We sell deck hatches and locker lids to boatyards, and their customers keep complaining about lids that rattle, leak and stub bare toes. I want our own flush hatch latch, with a key: a handle that lies in the lid, holds it down on its seal, and doubles as the grip for heaving the lid open. We'd make about 20,000 a year. From the deck it should look like bright metal, and stay bright with people walking on it. One common key for the whole boat is fine; it only has to keep children and passers-by out.

It goes in our standard hole, 63.5 mm round with two flats 60 mm apart, in panels from 3.2 to 19 mm. On the deck it can be 85 mm across and 8 mm high, and the closed handle no more than 0.5 mm above its surround. Below, keep within 85 mm of the deck surface, open or shut. The frame has a plain lip whose underside is 45 to 55 mm below the deck surface. On hatches the lip's edge is 55 mm from the hole's centre, in line with the flats; on lockers it's 42 mm, square to them. Pull the lid down at least 3 mm against 100 N of seal, with no more than 50 N of hand force. Once raised, the handle should stay up by itself. It must take a 200 N pull when raised and a 1,000 N foot when shut. Salt, sun and hosing are daily life, so IP65.

Keep it under 300 g with the key, and under 16 euros to make. We mould plastics, run presses, lathes, mills and a polishing bench, and buy in castings, forgings, sintered and metal-injection parts, extrusions, springs, rubber, plating and fasteners. Our mould tools can have side slides, but no lifters or unscrewing cores.

# The design

**What the lid asks of the latch**

Three loads matter. The seal puts 100 N on whatever reaches under the frame, about 46 mm from the turning axis. That is a tilting moment of 100 × 46 = 4,600 N mm. The raised handle takes 200 N outward, and the closed one 1,000 N inward. The 50 N hand limit governs the lever, and the plain frame lip means the latch must make all its own draw.

**Getting 3 mm of draw from a handle that ends up flat**

| Choice | Option | Outcome |
| --- | --- | --- |
| Draw | Sprung slam bolt | The user must press the lid down against 100 N, twice the hand limit |
| | Bar that tightens as it turns | With 3 mm of ramp across a 19 mm wide bar, and a handle that turns within the cup: 100 × 46 × (3/19 + 0.15) / 26 = 54 N, over the hand limit |
| | Handle that lifts, turns, and draws as it folds | Chosen: turning is free of seal load, and folding gives the lever |
| Shaft position | Centre of the cup | Lever about 25.6 mm: 220 × 5.8 / 25.6 = 50 N, before friction at the handle |
| | 15 mm off centre | Chosen: lever 40.6 mm, 31 N on the same basis |
| Cup | Cast stainless, 2.5 mm wall | About 9,250 mm² × 2.5 mm × 0.008 g/mm³ = 185 g. Shaft and bar add 70 g, leaving 45 g for the rest |
| | Moulded nylon under a thin steel cap | Chosen for mass and cost; steel only where it is trodden on |

The 220 N is 100 N of seal, 60 N of spring and about 60 N of guide friction. The 5.8 mm is the heel corner's largest offset from the pivot.

**Heels that pull, hold shut and hold upright**

The handle is forked over the shaft's head on a 3 mm pin. Folded, its heels lie on a steel washer 7.3 mm behind the pivot. Upright, the fork's ends lie on it, only 3 mm from the pivot. The difference is the 4.3 mm stroke. Between the two, an R1.5 corner lifts the shaft another 0.2 mm, and this hump keeps the handle shut.

A spring behind the cup presses the heels down in both positions. With 1.8 mm wire, 18.2 mm mean diameter and three active coils, its rate is 70,000 × 1.8⁴ / (8 × 18.2³ × 3) = 5.1 N/mm. It is 11.85 mm compressed when folded (60 N) and 7.55 mm when upright (38 N).

**Keeping a side-loaded shaft straight and dry**

The bar pulls on one side, so the shaft needs a long guide. The nylon bore is 9.65 mm for a 9.525 mm shaft and 23 mm long, braced by eight ribs. Side force at each end is 4,600 / 23 = 200 N, so greased friction at 0.15 is 2 × 200 × 0.15 = 60 N. The clearance lets the shaft tilt by 0.125 / 23, or 0.3°.

The O-ring sits in a groove on the shaft, so the bore stays plain. Its squeeze is 1 − 1.45 / 1.8 = 19%, and it stays inside the bore over the whole slide. Cup and flange are one moulding, so water has no seam to follow inside the deck gasket.

The shaft is 3/8 inch bar with a 3/8-16 thread. Bending at the thread root is 4,600 / 42 = 110 MPa. Two jam nuts set the bar's depth. The bar has a flatted hole at each end, square to each other, so one bar serves hatches and lockers.

**Feet, fingers and a common key**

Two ribs in the cup meet the handle's arms. If they take the whole foot load, they see 1,000 / (2 × 2.4 × 5.6) = 37 MPa. Fingers go in beside the 8.5 mm stem, over a floor 19.3 mm deep.

The lock is a splined plug in the handle. A quarter turn swings a cam under a ledge in the cup, with 1.8 mm of catch. There are no tumblers: one common key is enough, and the cost aim favours it. A friction O-ring holds the plug where it is left.

**How each piece is made at 20,000 a year**

| Piece | Material | Process and what it asks |
| --- | --- | --- |
| Body | PA6-GF30 | Moulded into the steel cap; side splits form the thread and part on the flats. Guide reamed and lock groove milled in one set-up |
| Flange ring | 316, 0.5 mm | Blanked, drawn, trimmed, polished, rim rolled in; one thickness |
| Ring nut | PA6-GF30 | Moulded with cored corners, thread turned; swells with the body |
| Gasket | EPDM | Cut from sheet |
| Handle | 316 | Investment cast, drilled, reamed, polished; rounded corners |
| Shaft | 316 | Turned from bright bar, flats milled, pin holes reamed |
| Thrust washer, shim, lock cam, cam bar | 316 strip | Pierced and blanked; webs wider than the strip is thick |
| Lock plug | 316 | Metal injection moulded, tapped; avoids cutting 20 splines |
| Key tube | 316 | Turned, broached, tang milled |
| Key bow | PA6-GF30 | Moulded over the tube |
| Spring | 316 wire | Coiled, closed ends |

Grooved pins, O-rings, an M10 washer, the M3 cam screw and the jam nuts are bought.

**Putting it together from both sides**

1. Mould the body into its cap, and the bow over the key tube.
2. Fit plug, friction ring, cam and screw to the handle.
3. Pass the seal and thrust washer over the shaft's smooth head, so that the seal never crosses the thread. Pin the shaft into the fork.
4. Grease the shaft, seal and heels with a grease free of mineral oil, which would swell the EPDM seal, and enter the shaft from the front.
5. From behind, add shim, spring and washer, compress them and press in the retaining pin.
6. Add gasket, ring nut, jam nut, bar and second jam nut.

**Against the brief**

- Hole and panels: met. The body is 62.5 mm over its thread and 59 mm over its flats. At 19 mm of panel the nut still has about 2.3 full turns.
- Size on deck: met. The gasket is widest at 77 mm; height is about 6.3 mm with the seal loaded.
- Bright metal: open. Ring and handle are solid polished 316, but the off-white nylon cup shows beside the stem; the buyer must agree to that, or the cup needs a steel liner. Scuffing is to be tested.
- Handle 0.5 mm above its surround: not yet shown. It is 0.2 mm unloaded, and shaft tilt raises one arm by 26 × 0.125 / 23 = 0.14 mm, which makes 0.34 mm. The 0.16 mm left must cover the tolerances of deck, washer and cast heel, still to be added up; if it can't, the heels must be milled to height.
- Depth below deck: met, 75.6 mm with the handle upright.
- Frame lip: met. The flat bar grips from 42 to about 60 mm deep and overlaps the lip by 10 mm on hatches and 8 mm on lockers. Shallower frames would need a cranked bar.
- Draw: met. 4.3 − 46 × 0.125 / 23 = 4.05 mm at the bar after tilt, less about 0.4 mm of bending, against 3 mm.
- Hand force: to be tested; estimated at about 35 N at the handle's tip, greased.
- Stays up: met, with a detent at 90°. The spring holds with 38 × 2.7 = 103 N mm; the handle's weight gives about 10 N mm at most. Pushed too far, the handle can stay leaning at 120°.
- 200 N pull: to be tested. A washer lands on the guide's end, so the spring never carries more than 64 N. The retaining pin sees 200 / (2 × 4.9) = 20 MPa.
- 1,000 N foot: to be tested; 37 MPa on the ribs.
- IP65, salt and sun: to be tested.
- Common key: met. It offers no security beyond the spline shape.
- Mass: estimated at 228 g; to be weighed.
- 16 euros: not costed; piece prices and machine times are needed first. The moulded cup, blanked flat parts, moulded plug and standard bought parts serve it.

The weakest spot is the heel corner. At the 220 N of closing its contact pressure is about 770 MPa, above first yield for 316, so the corners will bed in and depend on grease. This stays open: heels and washer need harder surfaces before release, then a wear test. The milled lock groove and turned nut thread are extra operations, accepted because our tools have no lifters or unscrewing cores.

design.py (build123d, millimetres) builds the pieces and their assembly, and ends with product, the parts list, where each made piece names the folder of its shop programs. Its other words: bodies: what moves as one, the first standing still; joins: how the copies of a body hold; joints: a tree, each at 0 in the pose drawn; after: joints that move first; holds_by: the pair that keeps a setting, or hand, or load; stops: copies that meet at the end of a range; followers: pushed along until they touch; springs: their two ends; order: each copy with the way it comes from, and how far; show: about six seconds of the product at work; stands: false if it is held, hung or bolted down; mounted: what a wall, door or bench holds; comes_out: pulls right out; beside: lies by the product; carries: the load of its use; yearly: how many are made in a year; spec: the ratings, loads, sizes and flows of such a product; turn: leaves its place by turning; lead: screwed in along its way.

FILE: design.py
"""Flush locking compression latch for boat hatches, with its key.

The latch's pieces are built with Y up the face and Z into the hatch. Depths count from the flange's face.
"""
from functools import cache
from math import ceil, cos, pi, radians, sin, tan

from build123d import *

INCH = 25.4
LOW = (Align.CENTER, Align.CENTER, Align.MIN)
DRAFT, FINE_DRAFT = 1, 0.6
WALL = 2.5

# Flange ring: a pressed cap, filled by the body's own flange
FLANGE_D, FLANGE_T = 3 * INCH, 3.8
CROWN_ANGLE, RIM_ROUND, LIP_ROUND = 30, 1, 1.2
WELL_D, WELL_W, WELL_BLEND = 55.5, 52.5, 12
SHEET, HOOK = 0.5, 0.5  # the rim is rolled in and hooks under the nylon
CROWN_R = (FLANGE_T - 2 * RIM_ROUND) / (1 - cos(radians(CROWN_ANGLE))) + RIM_ROUND
FACE_R = FLANGE_D / 2 - RIM_ROUND - (CROWN_R - RIM_ROUND) * sin(radians(CROWN_ANGLE))

# Body: passes a 2-1/2 inch double-D cut-out
BODY_D, BODY_W, BODY_Z = 62.5, 59, 35.8
PITCH, THREAD_H, THREAD_FLAT, THREAD_Z, THREAD_LEAD = 2.5, 1.25, 0.6, 8.1, 2
FLOOR_Z, FLOOR_ROUND = 19.3, 1
WALL_STEP = 0.15  # the nylon wall shrinks in from the ring's lip
DECK_Z, DECK_Y, DECK_R, DECK_FLANK = 11.8, 2, 15, 48  # the raised deck that carries the shaft
DECK_SLOPE, DECK_ROUND, DECK_BLEND = 20, 1.5, 6
BORE_D, LEAD_D, LEAD_H = 9.65, 10.6, 1  # reamed, greased guide from deck to back, with a lead-in for the seal
SLEEVE_D, RIBS, RIB_W = 16, 8, 1.6  # ribs brace the guide and seat the spring
SEAT_Z = FLOOR_Z + WALL
KEEPER_Y, KEEPER_Z, KEEPER_T = -25.3, 7.6, 2.6  # ledge that catches the lock cam
REST_X, REST_Y, REST_W = 15, -16, 2.4  # two ribs that stop the folded handle and carry a foot
CATCH_D, CATCH_W, CATCH_Y = 16, 3, -19.7  # the lock cam's groove is milled where a moulder would use a lifter
CATCH_SWAY = 2  # it is wider by what the folded handle can sway each way
SHELF_Y, SHELF_Z = -21, 14.8  # hollow step under the keeper

# Gasket, and ring nut in the body's own nylon, so that both swell alike
GASKET_D, GASKET_T, GASKET_SQUEEZE = 77, 2.5, 0.3  # soft EPDM, 50 Shore A
GASKET_STRETCH = 1  # its bore grips the body's neck
COLLAR_D, COLLAR_T, NUT_AF, NUT_T, NUT_CORNER, NUT_TURN = 78, 3.2, 69, 10.5, 10, -11
NUT_PLAY, NUT_WALL, NUT_RECESS = 0.15, 1.6, 3  # the recess clears the body's plain neck
NUT_ROOT_R = BODY_D / 2 + NUT_PLAY  # a thread of full depth, cut where a moulder would unscrew a core
NUT_CREST_R = NUT_ROOT_R - THREAD_H
NUT_Z = FLANGE_T + GASKET_T - GASKET_SQUEEZE
NUT_THREAD_Z = THREAD_Z - NUT_Z + (NUT_TURN / 360 - 1 / 2) * PITCH

# Handle; its depths count from its own face
PROUD, EDGE = 0.2, 0.5  # under load the shaft's tilt lifts one arm by another 0.14
SHAFT_Y, PIVOT_Z, FORK_END = 15, 3.2, 3
PIVOT_OFFSET = 0.7  # off the shaft's axis: the crotch clears the head's near edge and stops on its far one
PIVOT_Y = SHAFT_Y - PIVOT_OFFSET
FORK_W, SLOT_W, SLOT_R, SLOT_DEPTH = 18.5, 10.2, 3, 5.3
STEM_W, STEM_Y, SHOULDER_Y, STEM_BLEND = 8.5, 5, 12.5, 6
ANCHOR_R, TIP_Y, TIP_R, SCOOP_R, SCOOP_Y = 26.3, -5.8, 1.5, 9, -1
ARM_T, STEM_T, HEEL_T, HEEL_Y, HEEL_R, STEP_R = 4, 7.5, 10.5, 2.5, 1.5, 0.7
PIN_D, PIN_L, PIN_PLAY, PIN_RIDGE, PIN_SINK = 3, 18, 0.2, 0.1, 3.8
STROKE = HEEL_T - PIVOT_Z - FORK_END  # the greased heels bear on the washer when folded, the fork's ends when upright
LEAN_BACK = 120  # past its upright detent the handle leans back until its crotch meets the shaft's head

# Lock
LOCK_Y, RECESS_D, RECESS_H = -19.3, 10, 6
PAD_D, NECK_D, LOCK_BORE, LOCK_CORE, LOCK_LEAD, LUG, LUG_T = 17, 9.8, 7.5, 6.5, 8.1, 4, 12.4  # boss and stop lug under the anchor
SPLINES, SPLINE_D, SPLINE_H, SPLINE_PLAY = 20, 5.5, 0.45, 0.2
PLUG_Z, PLUG_CHAMFER, INDEX_W, INDEX_H = 0.3, 0.3, 0.8, 0.3
PLUG_COLLAR_D, PLUG_COLLAR_T, JOURNAL_D, END_PLAY = 9, 1.2, 7.3, 0.4
RING_D, RING_CORD, RING_Z, RING_GROOVE_D, RING_GROOVE_W = 5, 1.5, 8.4, 5.25, 2  # friction O-ring
TAIL_D, TAIL_AF, TAIL_L, TAIL_PLAY = 6.5, 4.6, 1.3, 0.15  # a little shorter than the cam is thick
SCREW_D, SCREW_PITCH, SCREW_L, TAP_DRILL, TAP_L, DRILL_L = 3, 0.5, 5, 2.5, 5.7, 6.6  # the lock cam's M3 screw
SCREW_HEAD_D, SCREW_HEAD_T, SCREW_FLANGE_D, SCREW_FLANGE_T, SCREW_KEY = 5.2, 1.65, 6.9, 0.7, 2  # ISO 7380-2
TONGUE_W, TONGUE_L, TONGUE_T = 8.5, 7.8, 1.5
TONGUE_Z = HEEL_T + END_PLAY

# Shaft: 3/8-16 UNC with 5/16 inch flats for the cam bar, which face the way of the pivot pin; its depths count from its head
SHAFT_D, SHAFT_PITCH, SHAFT_AF, SHAFT_L, SHAFT_CHAMFER = 3 / 8 * INCH, INCH / 16, 7.9, 77.5, 1
SHAFT_THREAD_Z, FLAT_Z, FLAT_RUNOUT = 41.5, 46, 4  # where thread and flats end
THRUST_D, THRUST_BORE, THRUST_T, THRUST_EDGE = 22, 10, 1.5, 0.4
SEAL_D, SEAL_CORD, SEAL_Z, SEAL_GROOVE_D, SEAL_GROOVE_W = 6.7, 1.8, 18.5, 6.75, 2.4  # the O-ring rides in a groove of the shaft
SHIM_D, SHIM_BORE, SHIM_T = 22.5, 16.3, 1.5
SPRING_D, SPRING_WIRE, SPRING_COILS, SPRING_FREE = 20, 1.8, 3, 25
WASHER_D, WASHER_BORE, WASHER_T = 20, 10.5, 2
KEEP_D, KEEP_L, KEEP_Z = 2.5, 16, 39.7  # retaining pin
WASHER_Z = KEEP_Z - KEEP_D / 2 - WASHER_T
SPRING_Z = SEAT_Z + SHIM_T
SPRING_L = WASHER_Z - SPRING_Z

# Cam bar and its 3/8-16 jam nuts, close behind the body
BAR_W, BAR_T, BAR_REACH, BAR_PLAY = 19, 4, 50, 0.2
BAR_SPAN = BAR_REACH - BAR_W / 2  # between its holes; it reaches 11 past the nut across the handle and 26 along it
JAM_AF, JAM_T, JAM_Z = 9 / 16 * INCH, 7 / 32 * INCH, 42

# Key, along X from the middle of its bow
BOW_D, BOW_T, BOW_EDGE, BOW_INNER_R, EYE_X, EYE_ROUND = 22, 4.5, 1.2, 8.5, -4.2, 1.3
GRIPS, GRIP_W, GRIP_PITCH, GRIP_H, THUMB_X, THUMB_D = 5, 1, 1.7, 0.2, 4, 6  # grip grooves round a plain spot
FERRULE_D, FERRULE_X, FERRULE_L, FERRULE_ROUND = 9, 9.5, 4, 0.9
TUBE_D, TUBE_X, KEY_X, NOSE_D, NOSE_L, NOSE_CHAMFER = 7, 11.5, 37, 6.8, 7, 0.2
SOCKET_L, KEY_BORE, KEY_BORE_L = 6, 4.65, 8
MOUTH_D, MOUTH_ANGLE = 6, 60  # a cone that finds the plug's chamfer
TANG_X, TANG_T, NOTCH_X, NOTCH_W, NOTCH_D = 3.5, 2.6, 5, 2, 5  # flat, notched tang in the bow


def double_d(diameter, width):
    """A circle between two flats at +-X."""
    with BuildSketch() as outline:
        Circle(diameter / 2)
        Rectangle(width, 2 * diameter, mode=Mode.INTERSECT)
    return outline.sketch


def well_outline(grow=0):
    with BuildSketch() as outline:
        add(double_d(WELL_D + 2 * grow, WELL_W + 2 * grow))
        fillet([v for v in outline.vertices() if abs(v.Y) > 1], WELL_BLEND + grow)
    return outline.sketch


def deck_outline(inset=0):
    """A vee with a round nose, open toward the top of the cup."""
    radius, flank = DECK_R - inset, radians(DECK_FLANK)
    x, y = radius * sin(flank), DECK_Y + DECK_R - radius * cos(flank)
    with BuildSketch() as outline:
        with BuildLine():
            ThreePointArc((-x, y), (0, DECK_Y + inset), (x, y))
            right = PolarLine((x, y), BODY_D / 2, DECK_FLANK)
            left = PolarLine((-x, y), BODY_D / 2, 180 - DECK_FLANK)
            Line(left @ 1, right @ 1)
        make_face()
    return outline.sketch


def segment(diameter, chord_y):
    """What lies of a circle below a chord."""
    with BuildSketch() as outline:
        Circle(diameter / 2)
        split(bisect_by=Plane.XZ.offset(-chord_y))
    return outline.sketch


def drafted(outline, start, end, angle):
    """The outline at Z = start, drawn to Z = end with sides that lean in by the angle."""
    with BuildPart() as part:
        extrude(Pos(Z=start) * outline, end - start, dir=(0, 0, 1))
        sides = part.faces().filter_by(Plane.XY, reverse=True)
        draft(sides, Plane((0, 0, start), z_dir=(0, 0, end - start)), angle)
    return part.part


def spline_points(diameter):
    """The corners of the serration that plug and key share."""
    step = 360 / SPLINES
    tooth = [(diameter / 2 - SPLINE_H, -0.4), (diameter / 2, -0.1), (diameter / 2, 0.1), (diameter / 2 - SPLINE_H, 0.4)]
    return [(r * cos(radians((k + f) * step)), r * sin(radians((k + f) * step))) for k in range(SPLINES) for r, f in tooth]


def thread_groove(root_r, open_r):
    """One turn of a right-handed 60 degree groove that starts on -X at Z = 0."""
    open_w = THREAD_FLAT + 2 * abs(open_r - root_r) * tan(radians(30))
    with BuildPart() as turn:
        with BuildSketch(Plane.XZ):
            Polygon((root_r, -THREAD_FLAT / 2), (open_r, -open_w / 2), (open_r, open_w / 2), (root_r, THREAD_FLAT / 2), align=None)
        sweep(path=Edge.make_helix(PITCH, PITCH, root_r), is_frenet=True)
    return Rot(Z=180) * turn.part


def flange(inset=0, rolled=True):
    """The crowned flange, or what lies of it under a skin of that thickness. Until it is rolled, the rim stands straight."""
    with BuildPart() as part:
        with BuildSketch(Plane.XZ):
            with BuildLine():
                face = Line((0, inset), (FACE_R, inset))
                crown = JernArc(face @ 1, face % 1, CROWN_R - inset, CROWN_ANGLE)
                rim = JernArc(crown @ 1, crown % 1, RIM_ROUND - inset, (180 if rolled else 90) - CROWN_ANGLE)
                end = PolarLine(rim @ 1, HOOK if rolled else HOOK + pi / 2 * (RIM_ROUND - SHEET / 2), direction=rim % 1) @ 1
                Polyline(end, (end.X, BODY_Z), (0, BODY_Z), face @ 0)
            make_face()
            Rectangle(2 * FLANGE_D, 2 * max(FLANGE_T, end.Y), mode=Mode.INTERSECT)
        revolve(axis=Axis.Z)
        extrude(well_outline(inset), BODY_Z, dir=(0, 0, 1), mode=Mode.SUBTRACT)
        fillet(part.faces().sort_by(Axis.Z)[0].inner_wires()[0].edges(), LIP_ROUND - inset)
    return part.part


@cache
def make_flange_ring(rolled=True):
    with BuildPart() as ring:
        add(flange(0, rolled))
        add(flange(SHEET, rolled), mode=Mode.SUBTRACT)
        with Locations((0, 0, FLANGE_T)):
            Cylinder(BODY_D / 2, FLANGE_T, align=LOW, mode=Mode.SUBTRACT)
    return ring.part


@cache
def barrel():
    """The outside of the body: its flange, and a coarse thread between two flats, which are crowned for draft."""
    outer, lean = BODY_D / 2, BODY_D / 2 * tan(radians(DRAFT))
    groove = thread_groove(outer - THREAD_H, outer + 0.1)
    with BuildPart() as part:
        with Locations((0, 0, FLANGE_T)):
            Cylinder(outer, BODY_Z - FLANGE_T, align=LOW)
        chamfer(part.edges().sort_by(Axis.Z)[-1], THREAD_H + 0.1, THREAD_LEAD, reference=part.faces().sort_by(Axis.Z)[-1])
        with BuildSketch():
            Polygon(*[(side * (BODY_W / 2 - lean * abs(k)), side * k * (outer + 1)) for side in (1, -1) for k in (-1, 0, 1)], align=None)
        extrude(amount=BODY_Z, mode=Mode.INTERSECT)
        neck = part.faces().sort_by(Axis.Z)[0].edges()
        add(flange(SHEET))
        fillet([part.edges().sort_by_distance(edge @ 0.5)[0] for edge in neck], EDGE)
        for k in range(ceil((BODY_Z - THREAD_Z) / PITCH)):
            add(Pos(Z=THREAD_Z + k * PITCH) * groove, mode=Mode.SUBTRACT)
    return part.part


def floor(inset=0):
    """All that lies behind the cup's floor, or so far behind it. The deck slopes down to the floor and blends into it."""
    level = FLOOR_Z + inset
    with BuildPart() as part:
        with Locations((0, 0, level)):
            Box(2 * BODY_D, 2 * BODY_D, BODY_Z, align=LOW)
        with BuildPart() as deck:
            add(drafted(deck_outline(inset * tan(radians(45 - DECK_SLOPE / 2))), DECK_Z + inset, level, -DECK_SLOPE))
            fillet(deck.edges().group_by(Axis.Z)[0].sort_by(Axis.Y)[:3], DECK_ROUND)
        fillet(part.edges().filter_by_position(Axis.Z, level - 0.1, level + 0.1).sort_by_distance((0, 0, 0))[:3], DECK_BLEND + inset)
    return part.part


@cache
def well():
    """The room in the cup, round the keeper and the rests, with the lead-in to the shaft's guide."""
    with BuildPart() as room:
        add(drafted(well_outline(-WALL_STEP), FLANGE_T, SEAT_Z, FINE_DRAFT))
        add(floor(), mode=Mode.SUBTRACT)
        fillet(room.edges(Select.NEW), FLOOR_ROUND)
        add(drafted(segment(BODY_D, SHELF_Y), SHELF_Z, SEAT_Z, -DRAFT), mode=Mode.SUBTRACT)
        add(drafted(segment(BODY_D, KEEPER_Y), KEEPER_Z, SHELF_Z, -DRAFT), mode=Mode.SUBTRACT)
        for x in (REST_X, -REST_X):
            with BuildSketch(mode=Mode.PRIVATE) as rest:
                with Locations((x, REST_Y)):
                    Rectangle(REST_W, WELL_D / 2, align=(Align.CENTER, Align.MAX))
            add(drafted(rest.sketch, ARM_T - PROUD, SEAT_Z, -FINE_DRAFT), mode=Mode.SUBTRACT)
        with Locations((0, SHAFT_Y, DECK_Z)):
            Cone(LEAD_D / 2, BORE_D / 2, LEAD_H, align=LOW)
    return room.part


@cache
def back_hollows():
    """The hollow behind the floor, round the shaft's ribbed sleeve."""
    with BuildPart() as room:
        add(drafted(well_outline(), BODY_Z, DECK_Z, DRAFT))
        add(floor(WALL), mode=Mode.INTERSECT)
        with BuildSketch(mode=Mode.PRIVATE) as crescent:
            add(segment(WELL_D - 2 * EDGE, SHELF_Y - WALL + EDGE))
            fillet(crescent.vertices().group_by(Axis.Y)[-1], 1)
        add(drafted(crescent.sketch, SEAT_Z, SHELF_Z + WALL, DRAFT))
        with BuildSketch(Pos(0, SHAFT_Y, DECK_Z)):
            Circle(SLEEVE_D / 2)
        extrude(amount=BODY_Z - DECK_Z, taper=FINE_DRAFT, mode=Mode.SUBTRACT)
        with BuildSketch(mode=Mode.PRIVATE) as ribs:
            with Locations((0, SHAFT_Y)), PolarLocations(0, RIBS // 2, angular_range=180):
                Rectangle(BODY_D, RIB_W)
        add(drafted(ribs.sketch, SEAT_Z, DECK_Z, -DRAFT), mode=Mode.SUBTRACT)
    return room.part


@cache
def make_body():
    with BuildPart() as body:
        add(barrel())
        add(well(), mode=Mode.SUBTRACT)
        add(back_hollows(), mode=Mode.SUBTRACT)
        with Locations((0, SHAFT_Y)):
            Hole(BORE_D / 2)
        with BuildSketch(Pos(0, CATCH_Y, KEEPER_Z + KEEPER_T)):
            SlotCenterToCenter(2 * CATCH_SWAY, CATCH_D)
        extrude(amount=CATCH_W, mode=Mode.SUBTRACT)
    return body.part


def make_ring_nut(threaded=True):
    mouth_r, groove = NUT_ROOT_R + NUT_PLAY, thread_groove(NUT_ROOT_R, NUT_CREST_R - 0.1)
    with BuildPart() as nut:
        Cylinder(COLLAR_D / 2, COLLAR_T, align=LOW)
        fillet(nut.edges().filter_by(GeomType.CIRCLE), EDGE)
        with BuildSketch(Plane.XY.offset(COLLAR_T)) as hexagon:
            RegularPolygon(NUT_AF / 2, 6, major_radius=False)
            fillet(hexagon.vertices(), NUT_CORNER)
        extrude(amount=NUT_T - COLLAR_T, taper=DRAFT)
        fillet(nut.edges().group_by(Axis.Z)[-1], 2 * EDGE)
        with BuildSketch(mode=Mode.PRIVATE) as cores:  # the thick corners are cored from behind
            offset(hexagon.sketch_local, -NUT_WALL)
            Circle(NUT_ROOT_R + NUT_WALL, mode=Mode.SUBTRACT)
            fillet([v for v in cores.vertices() if abs(Vector(v).length - NUT_ROOT_R - NUT_WALL) < 1e-3], 0.7)
        for core in cores.faces():
            add(drafted(core, NUT_T, COLLAR_T, DRAFT), mode=Mode.SUBTRACT)
        with BuildSketch(Plane.XZ):
            Polygon((0, 0), (mouth_r + EDGE, 0), (mouth_r, NUT_RECESS), (NUT_CREST_R + NUT_T * tan(radians(FINE_DRAFT)), NUT_RECESS),
                    (NUT_CREST_R, NUT_T), (0, NUT_T), align=None)
        revolve(axis=Axis.Z, mode=Mode.SUBTRACT)
        for k in range(ceil(NUT_T / PITCH) if threaded else 0):
            add(Pos(Z=NUT_THREAD_Z + k * PITCH) * groove, mode=Mode.SUBTRACT)
    return nut.part


def make_handle(drilled=True):
    top, scoop_x = PIVOT_Y + FORK_END, STEM_W / 2 + SCOOP_R
    with BuildSketch() as stem:
        side = [(STEM_W / 2, LOCK_Y), (STEM_W / 2, STEM_Y), (FORK_W / 2, SHOULDER_Y), (FORK_W / 2, top)]
        Polygon(*side, *[(-x, y) for x, y in reversed(side)], align=None)
        fillet(stem.vertices().filter_by_position(Axis.Y, STEM_Y, SHOULDER_Y), STEM_BLEND)
        with Locations((0, top)):
            RectangleRounded(SLOT_W, 2 * (FORK_END + SLOT_DEPTH), SLOT_R, mode=Mode.SUBTRACT)
    with BuildSketch() as anchor:
        add(segment(2 * ANCHOR_R, TIP_Y))
        with Locations((0, SCOOP_Y)):
            Rectangle(2 * scoop_x, 2 * SCOOP_R, align=(Align.CENTER, Align.MAX))
        with Locations((scoop_x, SCOOP_Y), (-scoop_x, SCOOP_Y)):
            Circle(SCOOP_R, mode=Mode.SUBTRACT)
        fillet(anchor.vertices().filter_by_position(Axis.Y, TIP_Y - 0.1, TIP_Y + 0.1), TIP_R)
    with BuildPart() as handle:
        extrude(anchor.sketch, ARM_T, dir=(0, 0, 1))
        with BuildPart():
            extrude(stem.sketch, HEEL_T, dir=(0, 0, 1))
            with BuildSketch(Plane.YZ) as heel:
                Polygon((LOCK_Y, 0), (top, 0), (top, HEEL_T), (HEEL_Y, HEEL_T), (HEEL_Y, STEM_T), (LOCK_Y, STEM_T), align=None)
                fillet(heel.vertices().sort_by_distance((top, HEEL_T, 0))[0], HEEL_R)
                fillet(heel.vertices().filter_by_position(Axis.X, HEEL_Y, HEEL_Y), STEP_R)
            extrude(amount=FORK_W, both=True, mode=Mode.INTERSECT)
        fillet(handle.faces().sort_by(Axis.Z)[0].edges(), EDGE)
        with BuildSketch(Plane.XY.offset(ARM_T)):
            with Locations((0, LOCK_Y)):
                Circle(PAD_D / 2)
            Circle(ANCHOR_R, mode=Mode.INTERSECT)
        extrude(amount=STEM_T - ARM_T)
        with Locations((0, LOCK_Y, ARM_T)):
            Cylinder(NECK_D / 2, HEEL_T - ARM_T, align=LOW)
            fillet(handle.edges(Select.LAST).filter_by(GeomType.CIRCLE).sort_by(Axis.Z)[0], EDGE)
            with Locations((-(TONGUE_W + LUG) / 2, (TONGUE_W + LUG) / 2)):
                Box(LUG, LUG, LUG_T - ARM_T, align=LOW)
        with Locations((0, LOCK_Y)):
            Cylinder(RECESS_D / 2, RECESS_H, align=LOW, mode=Mode.SUBTRACT)
            fillet(handle.edges(Select.LAST).sort_by(Axis.Z)[-1], EDGE)
            Hole((LOCK_BORE if drilled else LOCK_CORE) / 2)
        if drilled:
            with Locations((0, LOCK_Y, RECESS_H)):  # lead-in for the friction ring
                Cone(LOCK_LEAD / 2, LOCK_BORE / 2, (LOCK_LEAD - LOCK_BORE) / 2, align=LOW, mode=Mode.SUBTRACT)
            with Locations(*[Plane((s * FORK_W / 2, PIVOT_Y, PIVOT_Z), z_dir=(s, 0, 0)) for s in (1, -1)]):
                CounterSinkHole((PIN_D + PIN_PLAY) / 2, PIN_SINK / 2, FORK_W / 2, 90)
    return handle.part


def make_shaft():
    with BuildPart() as shaft:
        Cylinder(SHAFT_D / 2, SHAFT_L, align=LOW)
        fillet(shaft.edges().sort_by(Axis.Z)[0], EDGE)
        chamfer(shaft.edges().sort_by(Axis.Z)[-1], SHAFT_CHAMFER)
        with Locations((0, 0, SEAL_Z - SEAL_GROOVE_W / 2)):
            add(ring_of(2 * SHAFT_D, SEAL_GROOVE_D, SEAL_GROOVE_W), mode=Mode.SUBTRACT)
        with BuildSketch(Plane.XZ):
            with Locations(*[(s * (SHAFT_AF / 2 + FLAT_RUNOUT), FLAT_Z + SHAFT_L / 2) for s in (1, -1)]):
                SlotCenterToCenter(SHAFT_L, 2 * FLAT_RUNOUT, rotation=90)
        extrude(amount=SHAFT_D, both=True, mode=Mode.SUBTRACT)
        with BuildSketch(Plane.YZ):
            with Locations((-PIVOT_OFFSET, PIVOT_Z)):
                Circle(PIN_D / 2)
            with Locations((0, KEEP_Z + PROUD)):
                Circle(KEEP_D / 2)
        extrude(amount=SHAFT_D, both=True, mode=Mode.SUBTRACT)
    return shaft.part

def make_lock_plug(tapped=True):
    """Built at its depth in the handle."""
    with BuildPart() as plug:
        with BuildSketch(Plane.XY.offset(PLUG_Z)):
            Polygon(*spline_points(SPLINE_D - SPLINE_PLAY), align=None)
        extrude(amount=RECESS_H - PLUG_Z)
        with Locations((0, 0, PLUG_Z)):
            tip_r = (SPLINE_D - SPLINE_PLAY) / 2 - PLUG_CHAMFER
            Cone(tip_r, tip_r + RECESS_H, RECESS_H, align=LOW, mode=Mode.INTERSECT)
            Box(INDEX_W, SPLINE_D, INDEX_H, align=LOW, mode=Mode.SUBTRACT)  # index line: along the stem when unlocked
        with Locations((0, 0, RECESS_H - PLUG_COLLAR_T)):
            Cylinder(PLUG_COLLAR_D / 2, PLUG_COLLAR_T, align=LOW)
        with Locations((0, 0, RECESS_H)):
            Cylinder(JOURNAL_D / 2, TONGUE_Z - RECESS_H, align=LOW)
        with Locations((0, 0, RING_Z - RING_GROOVE_W / 2)):
            add(ring_of(RECESS_D, RING_GROOVE_D, RING_GROOVE_W), mode=Mode.SUBTRACT)
        extrude(Pos(Z=TONGUE_Z) * Rot(Z=90) * double_d(TAIL_D, TAIL_AF), TAIL_L, dir=(0, 0, 1))
        with Locations((0, 0, TONGUE_Z + TAIL_L)):
            Hole(TAP_DRILL / 2, DRILL_L)
            if tapped:
                Hole(SCREW_D / 2, TAP_L)
    return plug.part


def make_lock_cam():
    """Both ends are alike: one is the tongue, and their flanks meet the handle's lug in turn."""
    with BuildPart() as cam:
        with BuildSketch() as outline:
            add(double_d(2 * TONGUE_L, TONGUE_W), rotation=90)
            fillet(outline.vertices().filter_by(lambda v: abs(v.X) > 1 < abs(v.Y)), 1)
            add(double_d(TAIL_D + TAIL_PLAY, TAIL_AF + TAIL_PLAY), rotation=90, mode=Mode.SUBTRACT)
        extrude(amount=TONGUE_T)
    return cam.part


def make_cam_bar():
    """Its two holes lie square to each other: on one it latches across the handle, on the other along it, toward the shaft's offset."""
    with BuildPart() as bar:
        with BuildSketch():
            SlotCenterPoint((BAR_SPAN / 2, 0), (0, 0), BAR_W)
            with Locations((0, 0), Pos(X=BAR_SPAN) * Rot(Z=90)):
                add(double_d(SHAFT_D + BAR_PLAY, SHAFT_AF + BAR_PLAY), mode=Mode.SUBTRACT)
        extrude(amount=BAR_T)
    return bar.part


@cache
def make_key_tube():
    """Along Z, at its distance from the middle of the bow."""
    with BuildPart() as tube:
        with BuildSketch(Plane.XZ):
            Polygon((0, TANG_X), (TUBE_D / 2, TANG_X), (TUBE_D / 2, KEY_X - NOSE_L),
                    (NOSE_D / 2, KEY_X - NOSE_L), (NOSE_D / 2, KEY_X), (KEY_BORE / 2, KEY_X),
                    (KEY_BORE / 2, KEY_X - KEY_BORE_L), (0, KEY_X - KEY_BORE_L - KEY_BORE / 2 * tan(radians(20))), align=None)
        revolve(axis=Axis.Z)
        chamfer(tube.faces().sort_by(Axis.Z)[-1].outer_wire().edges(), NOSE_CHAMFER)
        with Locations((0, 0, NOTCH_X)):
            add(ring_of(2 * TUBE_D, NOTCH_D, NOTCH_W), mode=Mode.SUBTRACT)
        with BuildSketch(Plane.XZ):
            with Locations(*[(s * (TANG_T + TUBE_D) / 2, TUBE_X / 2) for s in (1, -1)]):
                RectangleRounded(TUBE_D, TUBE_X, EDGE)
        extrude(amount=TUBE_D, both=True, mode=Mode.SUBTRACT)
        with BuildSketch(Plane.XY.offset(KEY_X)):
            Polygon(*spline_points(SPLINE_D), align=None)
        extrude(amount=-SOCKET_L, mode=Mode.SUBTRACT)
        with Locations((0, 0, KEY_X)):
            CounterSinkHole(KEY_BORE / 4, MOUTH_D / 2, SOCKET_L, MOUTH_ANGLE)
    return tube.part


def make_key_bow():
    with BuildPart() as bow:
        with BuildSketch():
            Circle(BOW_D / 2)
        extrude(amount=BOW_T / 2, taper=2 * DRAFT)
        with BuildSketch(mode=Mode.PRIVATE) as eye:
            Circle(BOW_INNER_R)
            split(bisect_by=Plane.YZ.offset(EYE_X), keep=Keep.BOTTOM)
            fillet(eye.vertices().group_by(Axis.X)[-1], EYE_ROUND)
        add(drafted(eye.sketch, 0, BOW_T / 2, -2 * DRAFT), mode=Mode.SUBTRACT)
        fillet(bow.faces().sort_by(Axis.Z)[-1].outer_wire().edges(), BOW_EDGE)
        fillet(bow.faces().sort_by(Axis.Z)[-1].inner_wires()[0].edges(), EDGE)
        with BuildSketch(Plane.XY.offset(BOW_T / 2)):
            with Locations(*[(k * GRIP_PITCH, 0) for k in range(GRIPS)]):
                Rectangle(GRIP_W, BOW_D)
            Circle(BOW_INNER_R, mode=Mode.INTERSECT)
            with Locations((THUMB_X, 0)):
                Circle(THUMB_D / 2, mode=Mode.SUBTRACT)
        extrude(amount=-GRIP_H, mode=Mode.SUBTRACT)
        mirror(about=Plane.XY)
        with BuildPart() as ferrule:
            with Locations(Plane.YZ.offset(FERRULE_X)):
                Cylinder(FERRULE_D / 2, FERRULE_L, align=LOW)
            fillet(ferrule.edges().filter_by(GeomType.CIRCLE), FERRULE_ROUND)
        add(Rot(Y=90) * make_key_tube(), mode=Mode.SUBTRACT)
    return bow.part


def ring_of(outer_d, bore_d, height):
    with BuildPart() as ring:
        Cylinder(outer_d / 2, height, align=LOW)
        Hole(bore_d / 2)
    return ring.part


def make_gasket():
    with BuildPart() as gasket:
        with BuildSketch():
            Circle(GASKET_D / 2)
            add(double_d(BODY_D - GASKET_STRETCH, BODY_W - GASKET_STRETCH), mode=Mode.SUBTRACT)
        extrude(amount=GASKET_T)
    return gasket.part


def make_thrust_washer():
    with BuildPart() as washer:
        add(ring_of(THRUST_D, THRUST_BORE, THRUST_T))
        fillet(washer.faces().sort_by(Axis.Z)[0].outer_wire().edges(), THRUST_EDGE)
    return washer.part


def make_spring_shim():
    return ring_of(SHIM_D, SHIM_BORE, SHIM_T)


def make_spring():
    return ring_of(SPRING_D, SPRING_D - 2 * SPRING_WIRE, SPRING_L)


def make_jam_nut():
    with BuildPart() as nut:
        Cylinder(JAM_AF / 2 / cos(radians(30)), JAM_T, align=LOW)
        chamfer(nut.edges().filter_by(GeomType.CIRCLE), 1)
        with BuildSketch():
            RegularPolygon(JAM_AF / 2, 6, major_radius=False)
        extrude(amount=JAM_T, mode=Mode.INTERSECT)
        Hole(SHAFT_D / 2)
    return nut.part


def make_cam_screw():
    with BuildPart() as screw:
        Cylinder(SCREW_HEAD_D / 2, SCREW_HEAD_T, align=LOW)
        fillet(screw.edges().sort_by(Axis.Z)[-1], SCREW_HEAD_T - SCREW_FLANGE_T - 0.1)
        Cylinder(SCREW_FLANGE_D / 2, SCREW_FLANGE_T, align=LOW)
        with Locations((0, 0, -SCREW_L)):
            Cylinder(SCREW_D / 2, SCREW_L, align=LOW)
        with BuildSketch(Plane.XY.offset(SCREW_HEAD_T)):
            RegularPolygon(SCREW_KEY / 2, 6, major_radius=False)
        extrude(amount=-SCREW_KEY / 2, mode=Mode.SUBTRACT)
    return screw.part


def make_grooved_pin(diameter, length):
    """ISO 8742: three grooves on its middle third throw up lips, which fold back and grip as it is driven in."""
    with BuildPart() as pin:
        Cylinder(diameter / 2, length, align=LOW)
        chamfer(pin.edges().filter_by(GeomType.CIRCLE), diameter / 10)
        with Locations((0, 0, length / 2)), PolarLocations(diameter / 2, 3):
            Box(PIN_RIDGE, diameter / 5, length / 3)
            Box(diameter / 10, diameter / 10, length / 3, rotation=(0, 0, 45), mode=Mode.SUBTRACT)
    return pin.part


def make_o_ring(bore, cord):
    with BuildPart() as ring:
        Torus((bore + cord) / 2, cord / 2)
    return ring.part


FACE = Plane((0, 0, COLLAR_D / 2), x_dir=(-1, 0, 0), z_dir=(0, 1, 0)).location
KEY = Location((-42.6, -42, 23), (44, 28, 7.5))


def on_face(y, depth, x=0):
    return FACE * Pos(x, y, depth)


def point(y, depth, x=0):
    return list(on_face(y, depth, x).position)


if __name__ == "__main__":
    jam_nut = make_jam_nut()
    assembly = Compound(children=[
        FACE * make_body(),  # Body-1
        FACE * make_flange_ring(),  # Flange ring-1
        on_face(0, FLANGE_T) * make_gasket(),  # Gasket-1
        on_face(0, NUT_Z) * Rot(Z=NUT_TURN) * make_ring_nut(),  # Ring nut-1
        on_face(0, -PROUD) * make_handle(),  # Handle-1
        on_face(LOCK_Y, -PROUD) * make_lock_plug(),  # Lock plug-1
        on_face(LOCK_Y, RING_Z - PROUD) * make_o_ring(RING_D, RING_CORD),  # Friction ring-1
        on_face(LOCK_Y, TONGUE_Z - PROUD) * make_lock_cam(),  # Lock cam-1
        on_face(LOCK_Y, TONGUE_Z + TONGUE_T - PROUD) * make_cam_screw(),  # Cam screw-1
        on_face(SHAFT_Y, -PROUD) * make_shaft(),  # Shaft-1
        on_face(PIVOT_Y, PIVOT_Z - PROUD, -PIN_L / 2) * Rot(Y=90) * make_grooved_pin(PIN_D, PIN_L),  # Pivot pin-1
        on_face(SHAFT_Y, DECK_Z - THRUST_T) * make_thrust_washer(),  # Thrust washer-1
        on_face(SHAFT_Y, SEAL_Z - PROUD) * make_o_ring(SEAL_D, SEAL_CORD),  # Shaft seal-1
        on_face(SHAFT_Y, SEAT_Z) * make_spring_shim(),  # Spring shim-1
        on_face(SHAFT_Y, SPRING_Z) * make_spring(),  # Spring-1
        on_face(SHAFT_Y, WASHER_Z) * ring_of(WASHER_D, WASHER_BORE, WASHER_T),  # Spring washer-1
        on_face(SHAFT_Y, KEEP_Z, -KEEP_L / 2) * Rot(Y=90) * make_grooved_pin(KEEP_D, KEEP_L),  # Retaining pin-1
        *[on_face(SHAFT_Y, JAM_Z + k * (JAM_T + BAR_T)) * jam_nut for k in range(2)],  # Jam nut
        on_face(SHAFT_Y, JAM_Z + JAM_T) * make_cam_bar(),  # Cam bar-1
        KEY * Rot(Y=90) * make_key_tube(),  # Key tube-1
        KEY * make_key_bow(),  # Key bow-1
    ])

STEEL = "stainless steel 316"
MIRROR = "chrome"  # polished 316, not plated
GASKET_LOAD = 100  # newtons that the hatch's gasket puts on the cam bar
FRONT, BACK, UP, SIDE = [0, -1, 0], [0, 1, 0], [0, 0, 1], [1, 0, 0]
product = {
    "name": "Flush locking hatch latch",
    "yearly": 20000,
    "pieces": {
        "Body": {"folder": "body", "material": "PA6-GF30", "finish": "#ecede6 plastic"},
        "Flange ring": {"folder": "flange_ring", "material": STEEL, "finish": MIRROR},
        "Gasket": {"folder": "gasket", "material": "rubber EPDM", "finish": "black rubber"},
        "Ring nut": {"folder": "ring_nut", "material": "PA6-GF30", "finish": "#ecede6 plastic"},
        "Handle": {"folder": "handle", "material": STEEL, "finish": MIRROR},
        "Lock plug": {"folder": "lock_plug", "material": STEEL, "finish": "stainless steel",
                      "threads": [{"male": False, "d": SCREW_D, "pitch": SCREW_PITCH, "from": [0, 0, TONGUE_Z + TAIL_L], "to": [0, 0, TONGUE_Z + TAIL_L - TAP_L]}]},
        "Lock cam": {"folder": "lock_cam", "material": STEEL, "finish": "stainless steel"},
        "Shaft": {"folder": "shaft", "material": STEEL, "finish": MIRROR,
                  "threads": [{"male": True, "d": SHAFT_D, "pitch": SHAFT_PITCH, "from": [0, 0, SHAFT_THREAD_Z], "to": [0, 0, SHAFT_L]}]},
        "Thrust washer": {"folder": "thrust_washer", "material": STEEL, "finish": "stainless steel"},
        "Spring shim": {"folder": "spring_shim", "material": STEEL, "finish": "stainless steel"},
        "Spring": {"folder": "spring", "material": STEEL, "finish": "stainless steel"},
        "Cam bar": {"folder": "cam_bar", "material": STEEL, "finish": "stainless steel"},
        "Key tube": {"folder": "key_tube", "material": STEEL, "finish": "stainless steel"},
        "Key bow": {"folder": "key_bow", "material": "PA6-GF30", "finish": "#26262b plastic"},
        "Pivot pin": {"bought": f"centre-grooved pin ISO 8742 {PIN_D}x{PIN_L}", "material": STEEL, "grams": 1, "finish": "stainless steel"},
        "Retaining pin": {"bought": f"centre-grooved pin ISO 8742 {KEEP_D}x{KEEP_L}", "material": STEEL, "grams": 0.6, "finish": "stainless steel"},
        "Spring washer": {"bought": "ISO7089 M10", "material": STEEL, "finish": "stainless steel"},
        "Cam screw": {"bought": "flanged button screw ISO 7380-2 M3x5 A4 with locking patch", "material": STEEL, "grams": 0.6, "finish": "stainless steel",
                      "threads": [{"male": True, "d": SCREW_D, "pitch": SCREW_PITCH, "from": [0, 0, 0], "to": [0, 0, -SCREW_L]}]},
        "Shaft seal": {"bought": f"ORING {SEAL_D}x{SEAL_CORD}", "material": "rubber EPDM"},
        "Friction ring": {"bought": f"ORING {RING_D}x{RING_CORD}", "material": "rubber EPDM"},
        "Jam nut": {"bought": "hex jam nut 3/8-16 UNC, stainless 316", "material": STEEL, "finish": "stainless steel", "grams": 4.5,
                    "threads": [{"male": False, "d": SHAFT_D, "pitch": SHAFT_PITCH, "from": [0, 0, 0], "to": [0, 0, JAM_T]}]},
    },
    "bodies": {
        "cup": ["Body-1", "Flange ring-1"],
        "nut": ["Ring nut-1"],
        "shaft": ["Shaft-1", "Shaft seal-1", "Pivot pin-1", "Retaining pin-1", "Spring washer-1", "Jam nut-1", "Jam nut-2", "Cam bar-1"],
        "handle": ["Handle-1"],
        "plug": ["Lock plug-1", "Friction ring-1", "Lock cam-1", "Cam screw-1"],
    },
    "joins": [
        ["Body-1", "Flange ring-1", "overmould"],
        ["Key bow-1", "Key tube-1", "overmould"],
        ["Gasket-1", "Body-1", "press"],  # rubber stretched over the neck
        ["Pivot pin-1", "Shaft-1", "press"],
        ["Retaining pin-1", "Shaft-1", "press"],
    ],
    "joints": [
        # The shaft turns all round, with no stop. Its slide reaches the sleeve only when the hatch is pulled by the handle
        {"name": "shaft", "type": "turn-slide", "on": "cup", "moves": "shaft", "at": point(SHAFT_Y, SEAT_Z), "axis": BACK,
         "range": {"slide": [BODY_Z - WASHER_Z, STROKE], "turn": [-180, 180]}, "after": {"lift": 90}, "holds_by": ["Handle-1", "Thrust washer-1"]},
        # The spring holds the handle at 0 and at 90; with the lock at 90 it stays shut
        {"name": "lift", "type": "hinge", "on": "shaft", "moves": "handle", "at": point(PIVOT_Y, PIVOT_Z - PROUD), "axis": [-1, 0, 0],
         "range": [0, LEAN_BACK], "holds_by": ["Handle-1", "Thrust washer-1"]},
        {"name": "lock", "type": "hinge", "on": "handle", "moves": "plug", "at": point(LOCK_Y, RING_Z - PROUD), "axis": BACK,
         "range": [0, 90], "holds_by": ["Friction ring-1", "Handle-1"]},
        # The ring nut clamps hatches up to 3/4 inch thick
        {"name": "clamp", "type": "screw", "on": "cup", "moves": "nut", "at": point(0, NUT_Z), "axis": BACK, "pitch": PITCH,
         "range": [0, round(0.75 * INCH / PITCH * 360)], "comes_out": True},
    ],
    "stops": [
        {"joint": "lift", "at": 0, "between": ["Handle-1", "Body-1"]},
        {"joint": "lift", "at": LEAN_BACK, "between": ["Handle-1", "Shaft-1"]},
        {"joint": "lock", "at": 0, "between": ["Lock cam-1", "Handle-1"]},
        {"joint": "lock", "at": 90, "between": ["Lock cam-1", "Handle-1"]},
    ],
    "followers": [{"joint": "shaft.slide", "between": ["Handle-1", "Thrust washer-1"], "toward": 1}],
    "springs": [{"copy": "Spring-1", "from": ["cup", point(SHAFT_Y, SPRING_Z)], "to": ["shaft", point(SHAFT_Y, WASHER_Z)]}],
    "order": [
        {"put": ["Flange ring-1"]},
        {"put": ["Body-1"], "from": BACK, "travel": 10},  # moulded in place
        {"group": "handle", "steps": [
            {"put": ["Handle-1"]},
            {"group": "plug", "steps": [{"put": ["Lock plug-1"]}, {"put": ["Friction ring-1"], "from": BACK, "travel": 10}]},
            {"put": ["@plug"], "from": FRONT, "travel": 20},
            {"put": ["Lock cam-1"], "from": BACK, "travel": 10},
            {"put": ["Cam screw-1"], "from": BACK, "travel": 10},
            {"group": "shaft", "steps": [  # seal and washer go on over the smooth head
                {"put": ["Shaft-1"]},
                {"put": ["Shaft seal-1"], "from": FRONT, "travel": 25},
                {"put": ["Thrust washer-1"], "from": FRONT, "travel": 20}]},
            {"put": ["@shaft"], "from": UP, "travel": 20},
            {"put": ["Pivot pin-1"], "from": SIDE, "travel": 25}]},
        {"put": ["@handle"], "from": FRONT, "travel": 85},  # unlocked; shaft, seal and heels are greased
        {"put": ["Spring shim-1"], "from": BACK, "travel": 65},
        {"put": ["Spring-1"], "from": BACK, "travel": 65},
        {"put": ["Spring washer-1"], "from": BACK, "travel": 50},
        {"put": ["Retaining pin-1"], "from": SIDE, "travel": 45},  # with the spring held down
        {"put": ["Gasket-1"], "from": BACK, "travel": 80},
        {"put": ["Ring nut-1"], "from": BACK, "travel": 75, "lead": PITCH, "at": point(0, NUT_Z)},
        {"put": ["Jam nut-1"], "from": BACK, "travel": 40},
        {"put": ["Cam bar-1"], "from": BACK, "travel": 35},
        {"put": ["Jam nut-2"], "from": BACK, "travel": 30},
        {"group": "key", "steps": [{"put": ["Key tube-1"]}, {"put": ["Key bow-1"], "from": list(-KEY.x_axis.direction), "travel": 15}]},  # moulded in place
        {"put": ["@key"], "from": FRONT, "travel": 30},
    ],
    "show": [
        {"move": {"lift": 90}, "seconds": 1.2},
        {"move": {"shaft.turn": 90}, "seconds": 1.2},
        {"move": {"shaft.turn": 0}, "seconds": 1.2},
        {"move": {"lift": 0}, "seconds": 1.2},
        {"move": {"lock": 90}, "seconds": 0.8},
        {"move": {"lock": 0}, "seconds": 0.8},
    ],
    "carries": [{"on": ["Cam bar-1"], "newtons": GASKET_LOAD, "way": BACK}],
    "spec": {
        "ip": 65,  # the aim; the shaft's guide has its O-ring, and the gasket seals on the nylon flange, inside the ring's seam
        "mates": [["Shaft-1", "3/8-16"]],
        "work": [{"drive": "lift", "by": "hand", "out": "shaft.slide", "travel": STROKE, "newtons": GASKET_LOAD}],
        "loads": [{"on": "Cam bar-1", "newtons": GASKET_LOAD, "way": BACK, "at": point(SHAFT_Y, JAM_Z + JAM_T, BAR_REACH - BAR_W / 4)},
                  {"on": "Shaft-1", "newtons": 200, "way": FRONT, "at": point(SHAFT_Y, PIVOT_Z - PROUD)},
                  {"on": "Handle-1", "newtons": 1000, "way": BACK, "at": point(TIP_Y, -PROUD)},
                  {"joint": "lock", "newton_metres": 1}],
    },
    "stands": False,
    "mounted": ["Body-1"],  # clamped in the hatch between gasket and ring nut; the hatch is left out
    "beside": ["Key tube-1", "Key bow-1"],
}
